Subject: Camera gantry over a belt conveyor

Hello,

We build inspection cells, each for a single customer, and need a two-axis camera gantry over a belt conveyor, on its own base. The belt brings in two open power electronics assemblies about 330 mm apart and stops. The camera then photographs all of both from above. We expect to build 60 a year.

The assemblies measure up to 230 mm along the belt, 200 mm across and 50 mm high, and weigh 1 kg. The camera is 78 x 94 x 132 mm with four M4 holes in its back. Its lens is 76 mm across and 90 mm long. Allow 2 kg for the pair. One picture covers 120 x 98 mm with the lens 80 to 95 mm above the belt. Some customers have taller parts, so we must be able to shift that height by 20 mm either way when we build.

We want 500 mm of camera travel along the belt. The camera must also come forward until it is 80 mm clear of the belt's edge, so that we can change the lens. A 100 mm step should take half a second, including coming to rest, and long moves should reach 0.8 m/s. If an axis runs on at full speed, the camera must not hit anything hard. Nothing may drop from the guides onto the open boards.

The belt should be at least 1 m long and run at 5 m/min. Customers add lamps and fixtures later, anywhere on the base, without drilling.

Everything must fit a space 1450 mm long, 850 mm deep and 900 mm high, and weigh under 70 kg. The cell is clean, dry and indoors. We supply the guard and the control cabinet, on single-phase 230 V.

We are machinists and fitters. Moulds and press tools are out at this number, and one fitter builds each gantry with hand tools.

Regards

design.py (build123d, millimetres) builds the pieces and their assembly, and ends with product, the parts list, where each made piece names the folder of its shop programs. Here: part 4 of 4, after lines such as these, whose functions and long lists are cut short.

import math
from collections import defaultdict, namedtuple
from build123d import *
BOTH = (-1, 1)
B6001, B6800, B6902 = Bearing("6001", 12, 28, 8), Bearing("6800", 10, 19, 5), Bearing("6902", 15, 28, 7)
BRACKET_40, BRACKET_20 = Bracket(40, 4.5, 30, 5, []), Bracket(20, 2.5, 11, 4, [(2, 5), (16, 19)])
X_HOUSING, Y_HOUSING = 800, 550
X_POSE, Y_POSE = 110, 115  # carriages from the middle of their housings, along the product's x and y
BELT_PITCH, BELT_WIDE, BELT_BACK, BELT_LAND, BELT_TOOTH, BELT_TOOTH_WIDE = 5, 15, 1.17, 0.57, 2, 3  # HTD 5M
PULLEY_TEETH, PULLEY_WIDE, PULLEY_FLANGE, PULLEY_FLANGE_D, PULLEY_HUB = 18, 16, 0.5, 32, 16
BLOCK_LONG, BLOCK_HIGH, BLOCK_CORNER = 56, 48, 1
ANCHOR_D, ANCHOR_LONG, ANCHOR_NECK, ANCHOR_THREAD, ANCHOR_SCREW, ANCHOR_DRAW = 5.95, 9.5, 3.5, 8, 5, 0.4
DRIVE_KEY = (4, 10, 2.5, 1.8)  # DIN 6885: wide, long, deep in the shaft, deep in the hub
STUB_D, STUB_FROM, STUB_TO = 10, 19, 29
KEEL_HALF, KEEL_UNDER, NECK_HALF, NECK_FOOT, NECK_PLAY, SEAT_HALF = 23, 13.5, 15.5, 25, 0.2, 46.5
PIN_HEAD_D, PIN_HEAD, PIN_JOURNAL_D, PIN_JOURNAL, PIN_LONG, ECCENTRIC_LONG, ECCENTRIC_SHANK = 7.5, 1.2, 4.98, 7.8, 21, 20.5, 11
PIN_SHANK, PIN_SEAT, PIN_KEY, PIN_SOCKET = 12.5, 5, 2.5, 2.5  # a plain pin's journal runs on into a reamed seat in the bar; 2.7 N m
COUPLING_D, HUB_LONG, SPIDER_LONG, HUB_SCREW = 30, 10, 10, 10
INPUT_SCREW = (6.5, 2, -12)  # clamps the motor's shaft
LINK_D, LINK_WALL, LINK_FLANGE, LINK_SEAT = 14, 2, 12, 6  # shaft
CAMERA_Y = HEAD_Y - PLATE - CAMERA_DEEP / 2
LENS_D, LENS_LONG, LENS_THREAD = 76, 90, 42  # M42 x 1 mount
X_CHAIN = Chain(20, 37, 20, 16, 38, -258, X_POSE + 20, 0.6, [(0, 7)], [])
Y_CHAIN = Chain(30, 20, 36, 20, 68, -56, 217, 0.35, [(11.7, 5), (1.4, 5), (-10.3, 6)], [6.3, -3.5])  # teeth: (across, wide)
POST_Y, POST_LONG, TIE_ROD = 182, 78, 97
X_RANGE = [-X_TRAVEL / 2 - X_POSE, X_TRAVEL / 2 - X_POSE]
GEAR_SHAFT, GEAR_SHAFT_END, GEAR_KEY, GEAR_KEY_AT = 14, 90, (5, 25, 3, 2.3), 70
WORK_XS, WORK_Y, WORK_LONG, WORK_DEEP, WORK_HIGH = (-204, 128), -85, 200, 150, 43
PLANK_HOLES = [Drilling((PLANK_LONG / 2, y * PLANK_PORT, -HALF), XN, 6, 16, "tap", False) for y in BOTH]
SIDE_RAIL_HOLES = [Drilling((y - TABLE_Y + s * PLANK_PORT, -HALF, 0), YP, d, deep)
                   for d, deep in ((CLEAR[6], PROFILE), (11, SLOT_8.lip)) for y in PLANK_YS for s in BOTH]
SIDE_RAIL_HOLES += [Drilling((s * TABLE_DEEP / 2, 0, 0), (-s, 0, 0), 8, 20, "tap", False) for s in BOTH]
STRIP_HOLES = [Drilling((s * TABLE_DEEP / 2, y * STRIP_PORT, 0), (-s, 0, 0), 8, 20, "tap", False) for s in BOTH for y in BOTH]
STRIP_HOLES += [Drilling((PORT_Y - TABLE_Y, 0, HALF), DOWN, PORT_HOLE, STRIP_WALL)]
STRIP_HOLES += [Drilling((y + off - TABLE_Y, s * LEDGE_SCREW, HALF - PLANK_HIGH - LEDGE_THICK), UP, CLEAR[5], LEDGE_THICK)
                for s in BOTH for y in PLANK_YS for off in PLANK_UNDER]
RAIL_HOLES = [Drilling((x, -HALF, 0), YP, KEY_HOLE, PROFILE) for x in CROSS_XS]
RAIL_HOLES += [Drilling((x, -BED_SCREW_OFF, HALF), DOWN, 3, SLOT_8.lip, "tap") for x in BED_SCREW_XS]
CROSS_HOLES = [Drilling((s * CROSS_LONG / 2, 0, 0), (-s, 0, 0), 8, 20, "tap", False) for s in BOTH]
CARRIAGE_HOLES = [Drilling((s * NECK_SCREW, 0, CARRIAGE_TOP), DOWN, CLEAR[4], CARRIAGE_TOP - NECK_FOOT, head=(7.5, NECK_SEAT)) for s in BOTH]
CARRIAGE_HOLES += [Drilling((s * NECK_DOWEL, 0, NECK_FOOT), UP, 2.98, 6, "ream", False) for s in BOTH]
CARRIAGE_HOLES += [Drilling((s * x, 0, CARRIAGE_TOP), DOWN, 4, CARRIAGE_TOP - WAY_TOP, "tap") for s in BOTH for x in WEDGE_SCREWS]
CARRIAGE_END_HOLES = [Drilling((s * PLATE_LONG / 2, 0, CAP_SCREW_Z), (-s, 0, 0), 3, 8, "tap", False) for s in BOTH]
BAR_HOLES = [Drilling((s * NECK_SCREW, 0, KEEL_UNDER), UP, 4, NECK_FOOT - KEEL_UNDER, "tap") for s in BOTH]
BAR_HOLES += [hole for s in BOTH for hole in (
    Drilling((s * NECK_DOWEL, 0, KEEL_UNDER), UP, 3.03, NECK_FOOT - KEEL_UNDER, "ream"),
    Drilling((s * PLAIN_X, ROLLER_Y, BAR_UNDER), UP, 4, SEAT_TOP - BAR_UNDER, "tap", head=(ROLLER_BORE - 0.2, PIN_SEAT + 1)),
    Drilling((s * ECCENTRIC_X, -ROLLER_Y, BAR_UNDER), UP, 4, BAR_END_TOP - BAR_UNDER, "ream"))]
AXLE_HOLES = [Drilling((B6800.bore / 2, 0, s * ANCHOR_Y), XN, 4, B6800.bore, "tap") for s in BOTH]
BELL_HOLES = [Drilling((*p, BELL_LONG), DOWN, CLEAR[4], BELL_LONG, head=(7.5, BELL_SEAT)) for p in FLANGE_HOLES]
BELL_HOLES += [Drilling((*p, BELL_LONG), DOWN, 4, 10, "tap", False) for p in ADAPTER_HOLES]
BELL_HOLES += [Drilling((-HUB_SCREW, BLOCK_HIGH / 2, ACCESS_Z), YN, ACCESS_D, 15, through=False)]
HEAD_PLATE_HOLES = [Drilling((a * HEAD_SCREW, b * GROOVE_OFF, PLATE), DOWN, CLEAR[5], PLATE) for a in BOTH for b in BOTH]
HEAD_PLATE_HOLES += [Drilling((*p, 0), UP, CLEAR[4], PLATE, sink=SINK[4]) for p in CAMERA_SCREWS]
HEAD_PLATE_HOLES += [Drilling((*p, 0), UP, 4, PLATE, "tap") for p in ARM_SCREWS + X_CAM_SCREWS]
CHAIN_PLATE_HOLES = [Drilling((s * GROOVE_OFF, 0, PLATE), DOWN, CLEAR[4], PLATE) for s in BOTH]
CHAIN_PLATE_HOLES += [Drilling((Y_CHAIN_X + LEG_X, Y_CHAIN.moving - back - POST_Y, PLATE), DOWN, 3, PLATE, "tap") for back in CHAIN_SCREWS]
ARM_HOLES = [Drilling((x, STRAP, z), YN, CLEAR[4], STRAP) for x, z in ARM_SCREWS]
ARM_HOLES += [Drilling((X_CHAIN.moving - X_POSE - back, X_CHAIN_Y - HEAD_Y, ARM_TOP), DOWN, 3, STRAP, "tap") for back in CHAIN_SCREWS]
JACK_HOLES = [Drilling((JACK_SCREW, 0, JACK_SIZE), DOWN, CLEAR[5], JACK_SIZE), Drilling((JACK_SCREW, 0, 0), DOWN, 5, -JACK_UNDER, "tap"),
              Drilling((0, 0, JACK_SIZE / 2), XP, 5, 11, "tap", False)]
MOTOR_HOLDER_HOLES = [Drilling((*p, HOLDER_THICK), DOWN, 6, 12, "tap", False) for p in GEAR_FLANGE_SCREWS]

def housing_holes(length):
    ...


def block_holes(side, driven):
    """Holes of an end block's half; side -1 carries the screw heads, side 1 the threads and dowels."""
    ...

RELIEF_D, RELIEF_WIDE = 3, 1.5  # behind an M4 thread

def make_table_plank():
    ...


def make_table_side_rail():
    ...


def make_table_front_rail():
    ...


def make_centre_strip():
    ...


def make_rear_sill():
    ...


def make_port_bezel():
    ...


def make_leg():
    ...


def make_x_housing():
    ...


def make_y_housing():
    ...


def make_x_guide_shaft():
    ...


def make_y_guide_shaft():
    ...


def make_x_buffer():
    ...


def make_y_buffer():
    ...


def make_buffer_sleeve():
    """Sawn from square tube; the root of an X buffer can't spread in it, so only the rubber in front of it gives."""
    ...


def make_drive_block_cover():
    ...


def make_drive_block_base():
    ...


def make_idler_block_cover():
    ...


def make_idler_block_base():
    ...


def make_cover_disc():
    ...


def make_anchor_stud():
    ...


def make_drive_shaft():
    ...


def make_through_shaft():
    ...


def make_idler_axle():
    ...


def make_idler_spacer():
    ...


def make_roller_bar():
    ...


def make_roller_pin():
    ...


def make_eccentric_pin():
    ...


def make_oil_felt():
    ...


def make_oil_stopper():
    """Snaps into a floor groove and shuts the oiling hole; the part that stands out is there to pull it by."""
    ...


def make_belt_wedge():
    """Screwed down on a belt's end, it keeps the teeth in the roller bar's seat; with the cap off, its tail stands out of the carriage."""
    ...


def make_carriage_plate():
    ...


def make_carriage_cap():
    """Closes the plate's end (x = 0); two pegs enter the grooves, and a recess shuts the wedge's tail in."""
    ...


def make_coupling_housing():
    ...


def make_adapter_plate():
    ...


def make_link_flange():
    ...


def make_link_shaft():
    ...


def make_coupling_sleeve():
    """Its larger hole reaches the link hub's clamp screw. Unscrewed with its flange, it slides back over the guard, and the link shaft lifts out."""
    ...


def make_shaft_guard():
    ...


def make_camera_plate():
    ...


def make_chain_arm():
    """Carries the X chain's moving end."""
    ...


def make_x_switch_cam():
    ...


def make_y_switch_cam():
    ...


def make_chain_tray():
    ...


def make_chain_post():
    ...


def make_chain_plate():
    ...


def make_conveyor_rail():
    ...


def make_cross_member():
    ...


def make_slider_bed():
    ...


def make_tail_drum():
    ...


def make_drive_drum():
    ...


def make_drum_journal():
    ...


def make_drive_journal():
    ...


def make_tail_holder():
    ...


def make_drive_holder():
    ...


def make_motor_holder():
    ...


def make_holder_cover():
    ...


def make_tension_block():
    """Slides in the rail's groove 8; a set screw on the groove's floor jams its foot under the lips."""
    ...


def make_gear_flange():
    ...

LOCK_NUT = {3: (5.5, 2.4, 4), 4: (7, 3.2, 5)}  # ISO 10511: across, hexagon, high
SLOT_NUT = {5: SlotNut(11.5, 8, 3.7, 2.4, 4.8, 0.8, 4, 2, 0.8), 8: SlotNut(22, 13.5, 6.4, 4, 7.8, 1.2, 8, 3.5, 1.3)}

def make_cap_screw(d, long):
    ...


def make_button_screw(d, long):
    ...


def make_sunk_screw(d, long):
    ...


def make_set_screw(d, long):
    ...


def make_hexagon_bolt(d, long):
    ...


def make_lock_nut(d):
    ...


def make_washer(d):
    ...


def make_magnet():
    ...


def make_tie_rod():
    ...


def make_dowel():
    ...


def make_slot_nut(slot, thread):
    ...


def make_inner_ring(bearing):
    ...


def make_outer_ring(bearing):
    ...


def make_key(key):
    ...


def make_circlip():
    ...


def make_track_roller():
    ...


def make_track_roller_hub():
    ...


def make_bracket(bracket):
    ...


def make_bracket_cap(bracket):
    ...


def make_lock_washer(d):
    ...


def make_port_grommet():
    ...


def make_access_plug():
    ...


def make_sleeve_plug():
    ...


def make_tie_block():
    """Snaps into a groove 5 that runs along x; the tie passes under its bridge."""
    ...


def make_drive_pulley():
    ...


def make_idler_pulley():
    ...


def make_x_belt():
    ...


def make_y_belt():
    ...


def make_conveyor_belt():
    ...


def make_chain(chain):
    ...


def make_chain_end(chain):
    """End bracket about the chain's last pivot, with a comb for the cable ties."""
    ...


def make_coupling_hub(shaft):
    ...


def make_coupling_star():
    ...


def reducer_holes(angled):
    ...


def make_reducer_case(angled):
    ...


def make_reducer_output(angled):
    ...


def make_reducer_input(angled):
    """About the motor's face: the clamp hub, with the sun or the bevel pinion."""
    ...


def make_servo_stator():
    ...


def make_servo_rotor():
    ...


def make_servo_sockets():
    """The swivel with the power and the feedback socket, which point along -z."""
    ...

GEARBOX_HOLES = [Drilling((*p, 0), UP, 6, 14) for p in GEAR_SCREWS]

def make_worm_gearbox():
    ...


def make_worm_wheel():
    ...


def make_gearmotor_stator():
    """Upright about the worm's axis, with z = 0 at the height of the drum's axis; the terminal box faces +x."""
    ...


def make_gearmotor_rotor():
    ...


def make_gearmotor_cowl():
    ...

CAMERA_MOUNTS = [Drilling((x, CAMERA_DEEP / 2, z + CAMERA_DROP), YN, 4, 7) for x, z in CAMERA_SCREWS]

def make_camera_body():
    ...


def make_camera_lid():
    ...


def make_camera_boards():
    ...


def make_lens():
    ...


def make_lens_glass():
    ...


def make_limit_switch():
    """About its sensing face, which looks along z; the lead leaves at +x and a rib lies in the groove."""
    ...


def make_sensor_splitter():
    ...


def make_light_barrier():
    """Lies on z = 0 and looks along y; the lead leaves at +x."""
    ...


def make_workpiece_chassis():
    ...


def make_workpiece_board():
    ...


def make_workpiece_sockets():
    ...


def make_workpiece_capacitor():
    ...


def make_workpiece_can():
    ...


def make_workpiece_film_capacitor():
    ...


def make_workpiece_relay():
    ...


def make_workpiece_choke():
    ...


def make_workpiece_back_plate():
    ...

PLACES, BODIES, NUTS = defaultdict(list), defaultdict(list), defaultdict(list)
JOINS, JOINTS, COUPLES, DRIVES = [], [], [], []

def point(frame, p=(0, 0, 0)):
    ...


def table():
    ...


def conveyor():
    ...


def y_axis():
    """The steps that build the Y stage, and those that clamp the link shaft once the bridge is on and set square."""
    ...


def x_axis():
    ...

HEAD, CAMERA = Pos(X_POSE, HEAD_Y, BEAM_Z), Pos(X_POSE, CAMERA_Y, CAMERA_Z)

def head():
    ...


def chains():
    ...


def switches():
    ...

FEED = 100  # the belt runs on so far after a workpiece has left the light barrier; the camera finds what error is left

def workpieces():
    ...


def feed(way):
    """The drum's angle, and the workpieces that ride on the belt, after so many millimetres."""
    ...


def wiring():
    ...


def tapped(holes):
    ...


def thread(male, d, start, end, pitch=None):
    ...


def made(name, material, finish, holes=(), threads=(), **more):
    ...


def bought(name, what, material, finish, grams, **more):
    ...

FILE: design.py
def list_of_pieces():
    extruded, milled, sheet = ("aluminium 6063-T6", "anodised aluminium"), ("aluminium 6061-T6", "anodised aluminium"), ("aluminium 5052-H32", "anodised aluminium")
    shaft, plated = ("steel C45", "steel"), ("structural steel S355", "zinc steel")
    pin = ("alloy steel 42CrMo4", "steel")  # from quenched and tempered bar
    grey = "#b4b6bc paint"
    servo = "AC servo motor 40 mm, 100 W, 0.32 N m, 3000 rpm (6000 at most), 230 V 1.1 A, multi-turn absolute encoder"
    gearmotor = "worm gearbox motor size 28, 30:1, IEC 56, 90 W, 1340 rpm, 3 x 230 V, hollow shaft 14"
    camera, lens, work = "GigE inspection camera, M42 mount, 24 V 6 W", "close-focus lens f = 35 mm, M42 x 1", "open power electronics assembly under inspection"
    roller = "track roller LFR50/5-6-2Z, sealed ball bearing 5 x 17 x 8"
    entries = [
        made("Table plank", *extruded, PLANK_HOLES), made("Table side rail", *extruded, SIDE_RAIL_HOLES), made("Table front rail", *extruded),
        made("Centre strip", *extruded, STRIP_HOLES), made("Rear sill", *extruded), made("Leg", *extruded),
        made("Port bezel", "stainless steel 304", "stainless steel"),
        made("X housing", *extruded, housing_holes(X_HOUSING), set=True), made("Y housing", *extruded, housing_holes(Y_HOUSING), set=True),
        *[made(f"{axis} guide shaft", "hardened shaft steel", "steel") for axis in "XY"],
        *[made(f"{axis} buffer", "rubber NBR", "black rubber") for axis in "XY"], made("Buffer sleeve", *plated),
        *[made(f"{kind} block {half}", *milled, block_holes(side, kind == "Drive")) for kind in ("Drive", "Idler") for half, side in (("cover", -1), ("base", 1))],
        made("Cover disc", *sheet), made("Anchor stud", *pin, threads=[thread(True, 4, (0, 0, -RELIEF_WIDE), (0, 0, -ANCHOR_THREAD))]),
        made("Idler spacer", "stainless steel 304", "stainless steel"),
        made("Drive shaft", *shaft), made("Through shaft", *shaft), made("Idler axle", *shaft, AXLE_HOLES), made("Roller bar", *milled, BAR_HOLES),
        made("Roller pin", *pin, threads=[thread(True, 4, (0, 0, PIN_SHANK + RELIEF_WIDE), (0, 0, PIN_LONG))]),
        made("Eccentric pin", *pin, threads=[thread(True, 4, (0, 0, ECCENTRIC_SHANK), (0, 0, ECCENTRIC_LONG))]),
        made("Oil felt", "felt", "grey felt"), made("Oil stopper", "rubber NBR", "black rubber"), made("Belt wedge", "stainless steel 304", "stainless steel"), made("Carriage plate", *extruded, CARRIAGE_HOLES + CARRIAGE_END_HOLES),
        made("Carriage cap", "PETG", "#8c9296 plastic"), made("Coupling housing", *milled, BELL_HOLES), made("Adapter plate", *milled),
        made("Link flange", *milled), made("Link shaft", "stainless steel 304", "stainless steel"), made("Shaft guard", *extruded),
        made("Coupling sleeve", *extruded), *[made(f"{axis} switch cam", *plated) for axis in "XY"],
        made("Camera plate", *sheet, HEAD_PLATE_HOLES), made("Chain arm", *plated, ARM_HOLES), made("Chain tray", *extruded),
        made("Chain post", *extruded), made("Chain plate", *sheet, CHAIN_PLATE_HOLES),
        made("Conveyor rail", *extruded, RAIL_HOLES), made("Cross member", *extruded, CROSS_HOLES), made("Slider bed", "stainless steel 304", "stainless steel"),
        made("Tail drum", *plated), made("Drive drum", *plated), made("Drum journal", *shaft), made("Drive journal", *shaft),
        made("Tail holder", *milled), made("Drive holder", *milled), made("Motor holder", *milled, MOTOR_HOLDER_HOLES), made("Holder cover", "steel DC01", "black paint"),
        made("Tension block", *plated, JACK_HOLES), made("Gear flange", "free-cutting steel 11SMnPb30", "zinc steel"),

        *[bought(f"Angle bracket {size}", f"profile angle bracket {size} x {size}, slot 5, die-cast zinc", "zinc", "#a9adb4 paint", grams) for size, grams in ((40, 50), (20, 13))],
        *[bought(f"Bracket cap {size}", f"snap-on cap for profile angle bracket {size} x {size}", "PA6", "black plastic", grams) for size, grams in ((40, 2.3), (20, 1.1))],
        *[bought(f"Slot nut {slot} M{d}", f"T-slot nut for profile, slot {slot}, M{d}, drop-in with ball, steel", "mild steel", "zinc steel", grams,
                 threads=[thread(False, d, (0, 0, SLOT_NUT[slot].rib), (0, 0, -SLOT_NUT[slot].thick))])
          for slot, d, grams in ((5, 3, 2.6), (5, 4, 2.4), (5, 5, 2.2), (8, 5, 14.3), (8, 6, 13.8), (8, 8, 12.5))],
        *[{f"Bearing {b.name} {ring}": {"bought": f"BEARING {b.name}"}} for b in (B6001, B6800, B6902) for ring in ("inner", "outer")],
        *[bought(f"Key {k[0]}x{k[1]}", f"parallel key DIN6885 A {k[0]} x {k[0]} x {k[1]}, steel C45", "steel C45", "bright steel", grams)
          for k, grams in ((DRIVE_KEY, 1.15), (GEAR_KEY, 4.7))],
        bought("Circlip", "shaft circlip DIN 471 12 x 1, groove 11.5 x 1.1", "spring steel", "blackened spring steel", 0.5),
        {"Dowel": {"bought": "ISO2338 3x10"}, "Washer": {"bought": "ISO7089 M4"}, "Tension bolt": {"bought": "ISO4017 M5x16"}},
        {f"Washer M{d}": {"bought": f"ISO7089 M{d}"} for d in (5, 8)},
        {"Magnet": {"bought": "MAGNET 6x3"}, **{f"Lock nut M{d}": {"bought": f"ISO10511 M{d}"} for d in LOCK_NUT}},
        bought("Tie rod", f"threaded rod DIN 976 M4 x {TIE_ROD}", "mild steel", "zinc steel", 7.5, threads=[thread(True, 4, (0, 0, 0), (0, 0, TIE_ROD))]),
        bought("Track roller", roller, "bearing steel 100Cr6", "steel", 6), bought("Track roller hub", roller, "bearing steel 100Cr6", "steel", 2),
        bought("Drive pulley", "flanged timing pulley HTD 5M, 18 teeth, 15 mm belt, short hubs, bore 12 H7, keyway 4", "aluminium 6061-T6", "aluminium", 18),
        bought("Idler pulley", "flanged toothed idler HTD 5M, 18 teeth, 15 mm belt, two bearing seats 19 N7 with a shoulder", "aluminium 6061-T6", "aluminium", 11),
        *[bought(f"{axis} belt", f"timing belt round-tooth 5 mm, 15 wide, steel cords, open, {2 * (length + BLOCK_LONG - NECK_HALF) + PULLEY_TEETH * BELT_PITCH:.0f} long",
                 "rubber", "#303032 rubber", grams, flexible=True) for axis, length, grams in (("X", X_HOUSING, 105), ("Y", Y_HOUSING, 76))],
        bought("Conveyor belt", "flat conveyor belt, antistatic coated fabric, 230 x 1.5, endless, 2540 long", "rubber", "#454446 rubber", 1000, flexible=True),
        bought("X chain", "energy chain 16 x 20, R 38, 37 links of 20", "PA6", "black plastic", 110, flexible=True),
        bought("Y chain", "energy chain 20 x 36, R 68, 20 links of 30, two separators in every second link", "PA6", "black plastic", 155, flexible=True),
        bought("X chain end", "end bracket with tie comb for energy chain 16 x 20", "PA6", "black plastic", 4),
        bought("Y chain end", "end bracket with tie comb for energy chain 20 x 36", "PA6", "black plastic", 6),
        bought("Tie block", "cable tie mount for profile slot 5", "PA6", "black plastic", 1.3),
        bought("Access plug", "push-in hole plug 6 mm, barbed, flat head 11", "TPE", "#8c9296 plastic", 0.2),
        bought("Port grommet", "blind grommet for a 32 mm hole", "rubber EPDM", "black rubber", 4),
        bought("Sleeve plug", "push-in hole plug 10 mm, short, barbed, flat head 14", "TPE", "#8c9296 plastic", 0.3),
        bought("Lock washer", "serrated lock washer DIN 6798 A 5.3, for the earth lug", "spring steel", "zinc steel", 0.3),
        bought("Lock washer M8", "serrated lock washer DIN 6798 A 8.4, for the earth lug", "spring steel", "zinc steel", 0.8),
        *[bought(f"Coupling hub {d}", f"clamp hub of a backlash-free jaw coupling 30 x 30, bore {d}", "aluminium 6061-T6", "aluminium", 20,
                 threads=[thread(False, 3, (HUB_SCREW, -0.6, HUB_LONG / 2), (HUB_SCREW, -10, HUB_LONG / 2))]) for d in (STUB_D, LINK_D)],
        bought("Coupling star", "elastomer star 98 Shore A for jaw coupling 30", "TPU", "red plastic", 4),
        *[entry for kind, what, grams in (("Reducer", "planetary reducer 40, 5:1", 230), ("Angle reducer", "right-angle planetary reducer 40, 5:1", 380)) for entry in (
            bought(f"{kind} case", what, "aluminium", grey, grams, threads=tapped(reducer_holes(kind != "Reducer"))),
            bought(f"{kind} output", what, "steel", "steel", 90),
            bought(f"{kind} input", what, "steel", "steel", 35, threads=[thread(False, 3, *[Vector(INPUT_SCREW) - (0, y, 0) for y in (2.5, 8)])]))],
        bought("Servo stator", servo, "aluminium", grey, 430), bought("Servo rotor", servo, "steel", "steel", 140), bought("Servo sockets", servo, "zinc", "zinc steel", 50),
        bought("Worm gearbox", gearmotor, "aluminium", "#a4a6a8 paint", 950, threads=tapped(GEARBOX_HOLES)),
        bought("Worm wheel", gearmotor, "phosphor bronze", "bronze", 280), bought("Gearmotor stator", gearmotor, "aluminium", "#8e8f92 paint", 2200),
        bought("Gearmotor cowl", gearmotor, "PP", "#97999b plastic", 90), bought("Gearmotor rotor", gearmotor, "steel", "steel", 750),
        bought("Camera body", camera, "aluminium", "#26242b paint", 560, threads=[*tapped(CAMERA_MOUNTS), thread(False, LENS_THREAD, (0, 0, 0), (0, 0, 8), 1)]),
        bought("Camera lid", camera, "aluminium", "#55545c paint", 95), bought("Camera boards", camera, "FR4", "green plastic", 110),
        bought("Lens", lens, "aluminium", "#18181b paint", 380, threads=[thread(True, LENS_THREAD, (0, 0, 0), (0, 0, 5), 1)]), bought("Lens glass", lens, "glass", "clear", 60),
        bought("Limit switch", "inductive proximity switch 27 x 10 x 6, range 3 mm, 24 V PNP, normally closed, with lead", "PBT-GF30", "black plastic", 4),
        bought("Sensor splitter", "potted two-way sensor splitter, IP67, M8 4-pin trunk to two M8 sockets, 30 V 2 A", "TPU", "black plastic", 24),
        bought("Light barrier", "diffuse photoelectric sensor 31 x 20 x 11, background suppression to 200 mm, 24 V PNP, with lead", "PBT-GF30", "black plastic", 10),
        *[bought(f"Workpiece {part}", work, material, finish, grams, prop=True) for part, material, finish, grams in (
            ("chassis", "aluminium", "#b9babf paint", 420), ("board", "FR4", "green plastic", 150), ("sockets", "PA6", "black plastic", 30),
            ("back plate", "mild steel", "#4b4f4e paint", 80), ("capacitor", "PVC", "black plastic", 5), ("can", "aluminium", "aluminium", 40),
            ("film capacitor", "PP", "#1c8fc0 plastic", 9), ("relay", "PA6", "#c8601e plastic", 25), ("choke", "copper", "#c9c2b4 plastic", 60))],
    ]
    norms = {"Cap": "ISO4762", "Button": "ISO7380", "Sunk": "ISO10642", "Set": "ISO4026"}
    entries += [{name: {"bought": f"{norms[name.split()[0]]} {name.split()[-1]}", "finish": "zinc steel"}} for name in PLACES if " screw M" in name]
    return {name: entry for one in entries for name, entry in one.items()}


def copies(name, piece):
    return [place * piece for place in PLACES[name]]


if __name__ == "__main__":
    order = [*table(), *conveyor()]
    y_stage, squaring = y_axis()
    order += [*y_stage, *x_axis(), *squaring, *head(), *chains(), *switches()]
    fittings, harnesses = wiring()
    order += [*fittings, *workpieces()]

    assembly = Compound(children=[
        *copies("Table plank", make_table_plank()),  # Table plank
        *copies("Table side rail", make_table_side_rail()),  # Table side rail
        *copies("Table front rail", make_table_front_rail()),  # Table front rail
        *copies("Centre strip", make_centre_strip()),  # Centre strip
        *copies("Rear sill", make_rear_sill()),  # Rear sill
        *copies("Leg", make_leg()),  # Leg
        *copies("Port bezel", make_port_bezel()),  # Port bezel
        *copies("X housing", make_x_housing()),  # X housing
        *copies("Y housing", make_y_housing()),  # Y housing
        *copies("X guide shaft", make_x_guide_shaft()),  # X guide shaft
        *copies("Y guide shaft", make_y_guide_shaft()),  # Y guide shaft
        *copies("X buffer", make_x_buffer()),  # X buffer
        *copies("Y buffer", make_y_buffer()),  # Y buffer
        *copies("Buffer sleeve", make_buffer_sleeve()),  # Buffer sleeve
        *copies("Drive block cover", make_drive_block_cover()),  # Drive block cover
        *copies("Drive block base", make_drive_block_base()),  # Drive block base
        *copies("Idler block cover", make_idler_block_cover()),  # Idler block cover
        *copies("Idler block base", make_idler_block_base()),  # Idler block base
        *copies("Cover disc", make_cover_disc()),  # Cover disc
        *copies("Anchor stud", make_anchor_stud()),  # Anchor stud
        *copies("Drive pulley", make_drive_pulley()),  # Drive pulley
        *copies("Idler pulley", make_idler_pulley()),  # Idler pulley
        *copies("Drive shaft", make_drive_shaft()),  # Drive shaft
        *copies("Through shaft", make_through_shaft()),  # Through shaft
        *copies("Idler axle", make_idler_axle()),  # Idler axle
        *copies("Idler spacer", make_idler_spacer()),  # Idler spacer
        *copies("Roller bar", make_roller_bar()),  # Roller bar
        *copies("Roller pin", make_roller_pin()),  # Roller pin
        *copies("Eccentric pin", make_eccentric_pin()),  # Eccentric pin
        *copies("Oil felt", make_oil_felt()),  # Oil felt
        *copies("Oil stopper", make_oil_stopper()),  # Oil stopper
        *copies("Belt wedge", make_belt_wedge()),  # Belt wedge
        *copies("Carriage plate", make_carriage_plate()),  # Carriage plate
        *copies("Carriage cap", make_carriage_cap()),  # Carriage cap
        *copies("Coupling housing", make_coupling_housing()),  # Coupling housing
        *copies("Adapter plate", make_adapter_plate()),  # Adapter plate
        *copies("Link flange", make_link_flange()),  # Link flange
        *copies("Link shaft", make_link_shaft()),  # Link shaft
        *copies("Shaft guard", make_shaft_guard()),  # Shaft guard
        *copies("Coupling sleeve", make_coupling_sleeve()),  # Coupling sleeve
        *copies("X switch cam", make_x_switch_cam()),  # X switch cam
        *copies("Y switch cam", make_y_switch_cam()),  # Y switch cam
        *copies("Camera plate", make_camera_plate()),  # Camera plate
        *copies("Chain arm", make_chain_arm()),  # Chain arm
        *copies("Chain tray", make_chain_tray()),  # Chain tray
        *copies("Chain post", make_chain_post()),  # Chain post
        *copies("Chain plate", make_chain_plate()),  # Chain plate
        *copies("Conveyor rail", make_conveyor_rail()),  # Conveyor rail
        *copies("Cross member", make_cross_member()),  # Cross member
        *copies("Slider bed", make_slider_bed()),  # Slider bed
        *copies("Tail drum", make_tail_drum()),  # Tail drum
        *copies("Drive drum", make_drive_drum()),  # Drive drum
        *copies("Drum journal", make_drum_journal()),  # Drum journal
        *copies("Drive journal", make_drive_journal()),  # Drive journal
        *copies("Tail holder", make_tail_holder()),  # Tail holder
        *copies("Drive holder", make_drive_holder()),  # Drive holder
        *copies("Motor holder", make_motor_holder()),  # Motor holder
        *copies("Holder cover", make_holder_cover()),  # Holder cover
        *copies("Tension block", make_tension_block()),  # Tension block
        *copies("Gear flange", make_gear_flange()),  # Gear flange
        *copies("Angle bracket 40", make_bracket(BRACKET_40)),  # Angle bracket 40
        *copies("Angle bracket 20", make_bracket(BRACKET_20)),  # Angle bracket 20
        *copies("Bracket cap 40", make_bracket_cap(BRACKET_40)),  # Bracket cap 40
        *copies("Bracket cap 20", make_bracket_cap(BRACKET_20)),  # Bracket cap 20
        *copies("Slot nut 5 M3", make_slot_nut(5, 3)),  # Slot nut 5 M3
        *copies("Slot nut 5 M4", make_slot_nut(5, 4)),  # Slot nut 5 M4
        *copies("Slot nut 5 M5", make_slot_nut(5, 5)),  # Slot nut 5 M5
        *copies("Slot nut 8 M5", make_slot_nut(8, 5)),  # Slot nut 8 M5
        *copies("Slot nut 8 M6", make_slot_nut(8, 6)),  # Slot nut 8 M6
        *copies("Slot nut 8 M8", make_slot_nut(8, 8)),  # Slot nut 8 M8
        *copies("Bearing 6001 inner", make_inner_ring(B6001)),  # Bearing 6001 inner
        *copies("Bearing 6001 outer", make_outer_ring(B6001)),  # Bearing 6001 outer
        *copies("Bearing 6800 inner", make_inner_ring(B6800)),  # Bearing 6800 inner
        *copies("Bearing 6800 outer", make_outer_ring(B6800)),  # Bearing 6800 outer
        *copies("Bearing 6902 inner", make_inner_ring(B6902)),  # Bearing 6902 inner
        *copies("Bearing 6902 outer", make_outer_ring(B6902)),  # Bearing 6902 outer
        *copies("Key 4x10", make_key(DRIVE_KEY)),  # Key 4x10
        *copies("Key 5x25", make_key(GEAR_KEY)),  # Key 5x25
        *copies("Circlip", make_circlip()),  # Circlip
        *copies("Dowel", make_dowel()),  # Dowel
        *copies("Washer", make_washer(4)),  # Washer
        *copies("Washer M5", make_washer(5)),  # Washer M5
        *copies("Washer M8", make_washer(8)),  # Washer M8
        *copies("Tension bolt", make_hexagon_bolt(5, 16)),  # Tension bolt
        *copies("Magnet", make_magnet()),  # Magnet
        *copies("Lock nut M3", make_lock_nut(3)),  # Lock nut M3
        *copies("Lock nut M4", make_lock_nut(4)),  # Lock nut M4
        *copies("Tie rod", make_tie_rod()),  # Tie rod
        *copies("Track roller", make_track_roller()),  # Track roller
        *copies("Track roller hub", make_track_roller_hub()),  # Track roller hub
        *copies("X belt", make_x_belt()),  # X belt
        *copies("Y belt", make_y_belt()),  # Y belt
        *copies("Conveyor belt", make_conveyor_belt()),  # Conveyor belt
        *copies("X chain", make_chain(X_CHAIN)),  # X chain
        *copies("Y chain", make_chain(Y_CHAIN)),  # Y chain
        *copies("X chain end", make_chain_end(X_CHAIN)),  # X chain end
        *copies("Y chain end", make_chain_end(Y_CHAIN)),  # Y chain end
        *copies("Tie block", make_tie_block()),  # Tie block
        *copies("Access plug", make_access_plug()),  # Access plug
        *copies("Port grommet", make_port_grommet()),  # Port grommet
        *copies("Sleeve plug", make_sleeve_plug()),  # Sleeve plug
        *copies("Lock washer", make_lock_washer(5)),  # Lock washer
        *copies("Lock washer M8", make_lock_washer(8)),  # Lock washer M8
        *copies("Coupling hub 10", make_coupling_hub(STUB_D)),  # Coupling hub 10
        *copies("Coupling hub 14", make_coupling_hub(LINK_D)),  # Coupling hub 14
        *copies("Coupling star", make_coupling_star()),  # Coupling star
        *copies("Reducer case", make_reducer_case(False)),  # Reducer case
        *copies("Reducer output", make_reducer_output(False)),  # Reducer output
        *copies("Reducer input", make_reducer_input(False)),  # Reducer input
        *copies("Angle reducer case", make_reducer_case(True)),  # Angle reducer case
        *copies("Angle reducer output", make_reducer_output(True)),  # Angle reducer output
        *copies("Angle reducer input", make_reducer_input(True)),  # Angle reducer input
        *copies("Servo stator", make_servo_stator()),  # Servo stator
        *copies("Servo rotor", make_servo_rotor()),  # Servo rotor
        *copies("Servo sockets", make_servo_sockets()),  # Servo sockets
        *copies("Worm gearbox", make_worm_gearbox()),  # Worm gearbox
        *copies("Worm wheel", make_worm_wheel()),  # Worm wheel
        *copies("Gearmotor stator", make_gearmotor_stator()),  # Gearmotor stator
        *copies("Gearmotor cowl", make_gearmotor_cowl()),  # Gearmotor cowl
        *copies("Gearmotor rotor", make_gearmotor_rotor()),  # Gearmotor rotor
        *copies("Camera body", make_camera_body()),  # Camera body
        *copies("Camera lid", make_camera_lid()),  # Camera lid
        *copies("Camera boards", make_camera_boards()),  # Camera boards
        *copies("Lens", make_lens()),  # Lens
        *copies("Lens glass", make_lens_glass()),  # Lens glass
        *copies("Limit switch", make_limit_switch()),  # Limit switch
        *copies("Sensor splitter", make_sensor_splitter()),  # Sensor splitter
        *copies("Light barrier", make_light_barrier()),  # Light barrier
        *copies("Workpiece chassis", make_workpiece_chassis()),  # Workpiece chassis
        *copies("Workpiece board", make_workpiece_board()),  # Workpiece board
        *copies("Workpiece sockets", make_workpiece_sockets()),  # Workpiece sockets
        *copies("Workpiece back plate", make_workpiece_back_plate()),  # Workpiece back plate
        *copies("Workpiece capacitor", make_workpiece_capacitor()),  # Workpiece capacitor
        *copies("Workpiece can", make_workpiece_can()),  # Workpiece can
        *copies("Workpiece film capacitor", make_workpiece_film_capacitor()),  # Workpiece film capacitor
        *copies("Workpiece relay", make_workpiece_relay()),  # Workpiece relay
        *copies("Workpiece choke", make_workpiece_choke()),  # Workpiece choke
        *copies("Cap screw M6x40", make_cap_screw(6, 40)),  # Cap screw M6x40
        *copies("Button screw M8x20", make_button_screw(8, 20)),  # Button screw M8x20
        *copies("Button screw M5x10", make_button_screw(5, 10)),  # Button screw M5x10
        *copies("Sunk screw M3x8", make_sunk_screw(3, 8)),  # Sunk screw M3x8
        *copies("Button screw M6x16", make_button_screw(6, 16)),  # Button screw M6x16
        *copies("Set screw M5x12", make_set_screw(5, 12)),  # Set screw M5x12
        *copies("Button screw M5x16", make_button_screw(5, 16)),  # Button screw M5x16
        *copies("Cap screw M6x16", make_cap_screw(6, 16)),  # Cap screw M6x16
        *copies("Button screw M6x25", make_button_screw(6, 25)),  # Button screw M6x25
        *copies("Cap screw M3x20", make_cap_screw(3, 20)),  # Cap screw M3x20
        *copies("Set screw M4x8", make_set_screw(4, 8)),  # Set screw M4x8
        *copies("Cap screw M4x30", make_cap_screw(4, 30)),  # Cap screw M4x30
        *copies("Cap screw M4x16", make_cap_screw(4, 16)),  # Cap screw M4x16
        *copies("Sunk screw M3x10", make_sunk_screw(3, 10)),  # Sunk screw M3x10
        *copies("Cap screw M3x12", make_cap_screw(3, 12)),  # Cap screw M3x12
        *copies("Cap screw M4x12", make_cap_screw(4, 12)),  # Cap screw M4x12
        *copies("Button screw M4x8", make_button_screw(4, 8)),  # Button screw M4x8
        *copies("Cap screw M4x10", make_cap_screw(4, 10)),  # Cap screw M4x10
        *copies("Cap screw M4x35", make_cap_screw(4, 35)),  # Cap screw M4x35
        *copies("Cap screw M3x6", make_cap_screw(3, 6)),  # Cap screw M3x6
        *copies("Sunk screw M4x12", make_sunk_screw(4, 12)),  # Sunk screw M4x12
        *copies("Button screw M5x12", make_button_screw(5, 12)),  # Button screw M5x12
        *copies("Button screw M3x10", make_button_screw(3, 10)),  # Button screw M3x10
        *copies("Button screw M3x8", make_button_screw(3, 8)),  # Button screw M3x8
        *copies("Button screw M3x6", make_button_screw(3, 6)),  # Button screw M3x6
        *copies("Button screw M4x10", make_button_screw(4, 10)),  # Button screw M4x10
        *copies("Button screw M3x20", make_button_screw(3, 20)),  # Button screw M3x20
        *copies("Button screw M3x16", make_button_screw(3, 16)),  # Button screw M3x16
        *copies("Button screw M5x8", make_button_screw(5, 8)),  # Button screw M5x8
        *copies("Button screw M8x14", make_button_screw(8, 14)),  # Button screw M8x14
    ])

    over = WORK_Y + WORK_DEEP / 2 - CAMERA_Y  # the lens over the middle of the workpieces
    stations = [x + s * WORK_LONG / 4 - X_POSE for x in WORK_XS for s in BOTH]  # four shots of each, 120 x 98 apiece
    product = {
        "name": "Two-axis camera gantry over a belt conveyor",
        "yearly": 60,
        "pieces": list_of_pieces(),
        "bodies": BODIES,
        "joins": JOINS,
        "joints": sorted(JOINTS, key=lambda joint: joint["name"] not in ("X", "Y", "conveyor")),
        "couples": COUPLES,
        "drives": DRIVES,
        "tools": [{"on": "Lens-1", "at": point(CAMERA, (0, 0, -LENS_LONG)), "payload_kg": 2}],
        "slings": [["Y chain-1", "frame", "bridge"], ["X chain-1", "bridge", "head"]],  # the chains roll, and never come taut
        "harnesses": harnesses,
        "order": order,
        "show": [{"move": {"X": X_RANGE[0], "Y": -280}, "seconds": 1.2}, {"move": {"X": stations[0], "Y": over - 40}, "seconds": 0.7},
                 *[{"move": {"X": x}, "seconds": 0.5} for x in stations[1:]], {"move": {"Y": over + 40}, "seconds": 0.4},
                 *[{"move": {"X": x}, "seconds": 0.5} for x in stations[-2::-1]], {"move": {**feed(FEED), "X": FEED, "Y": 0}, "seconds": 1.5}],
        "spec": {"grams": 60000, "volts": 230},
    }
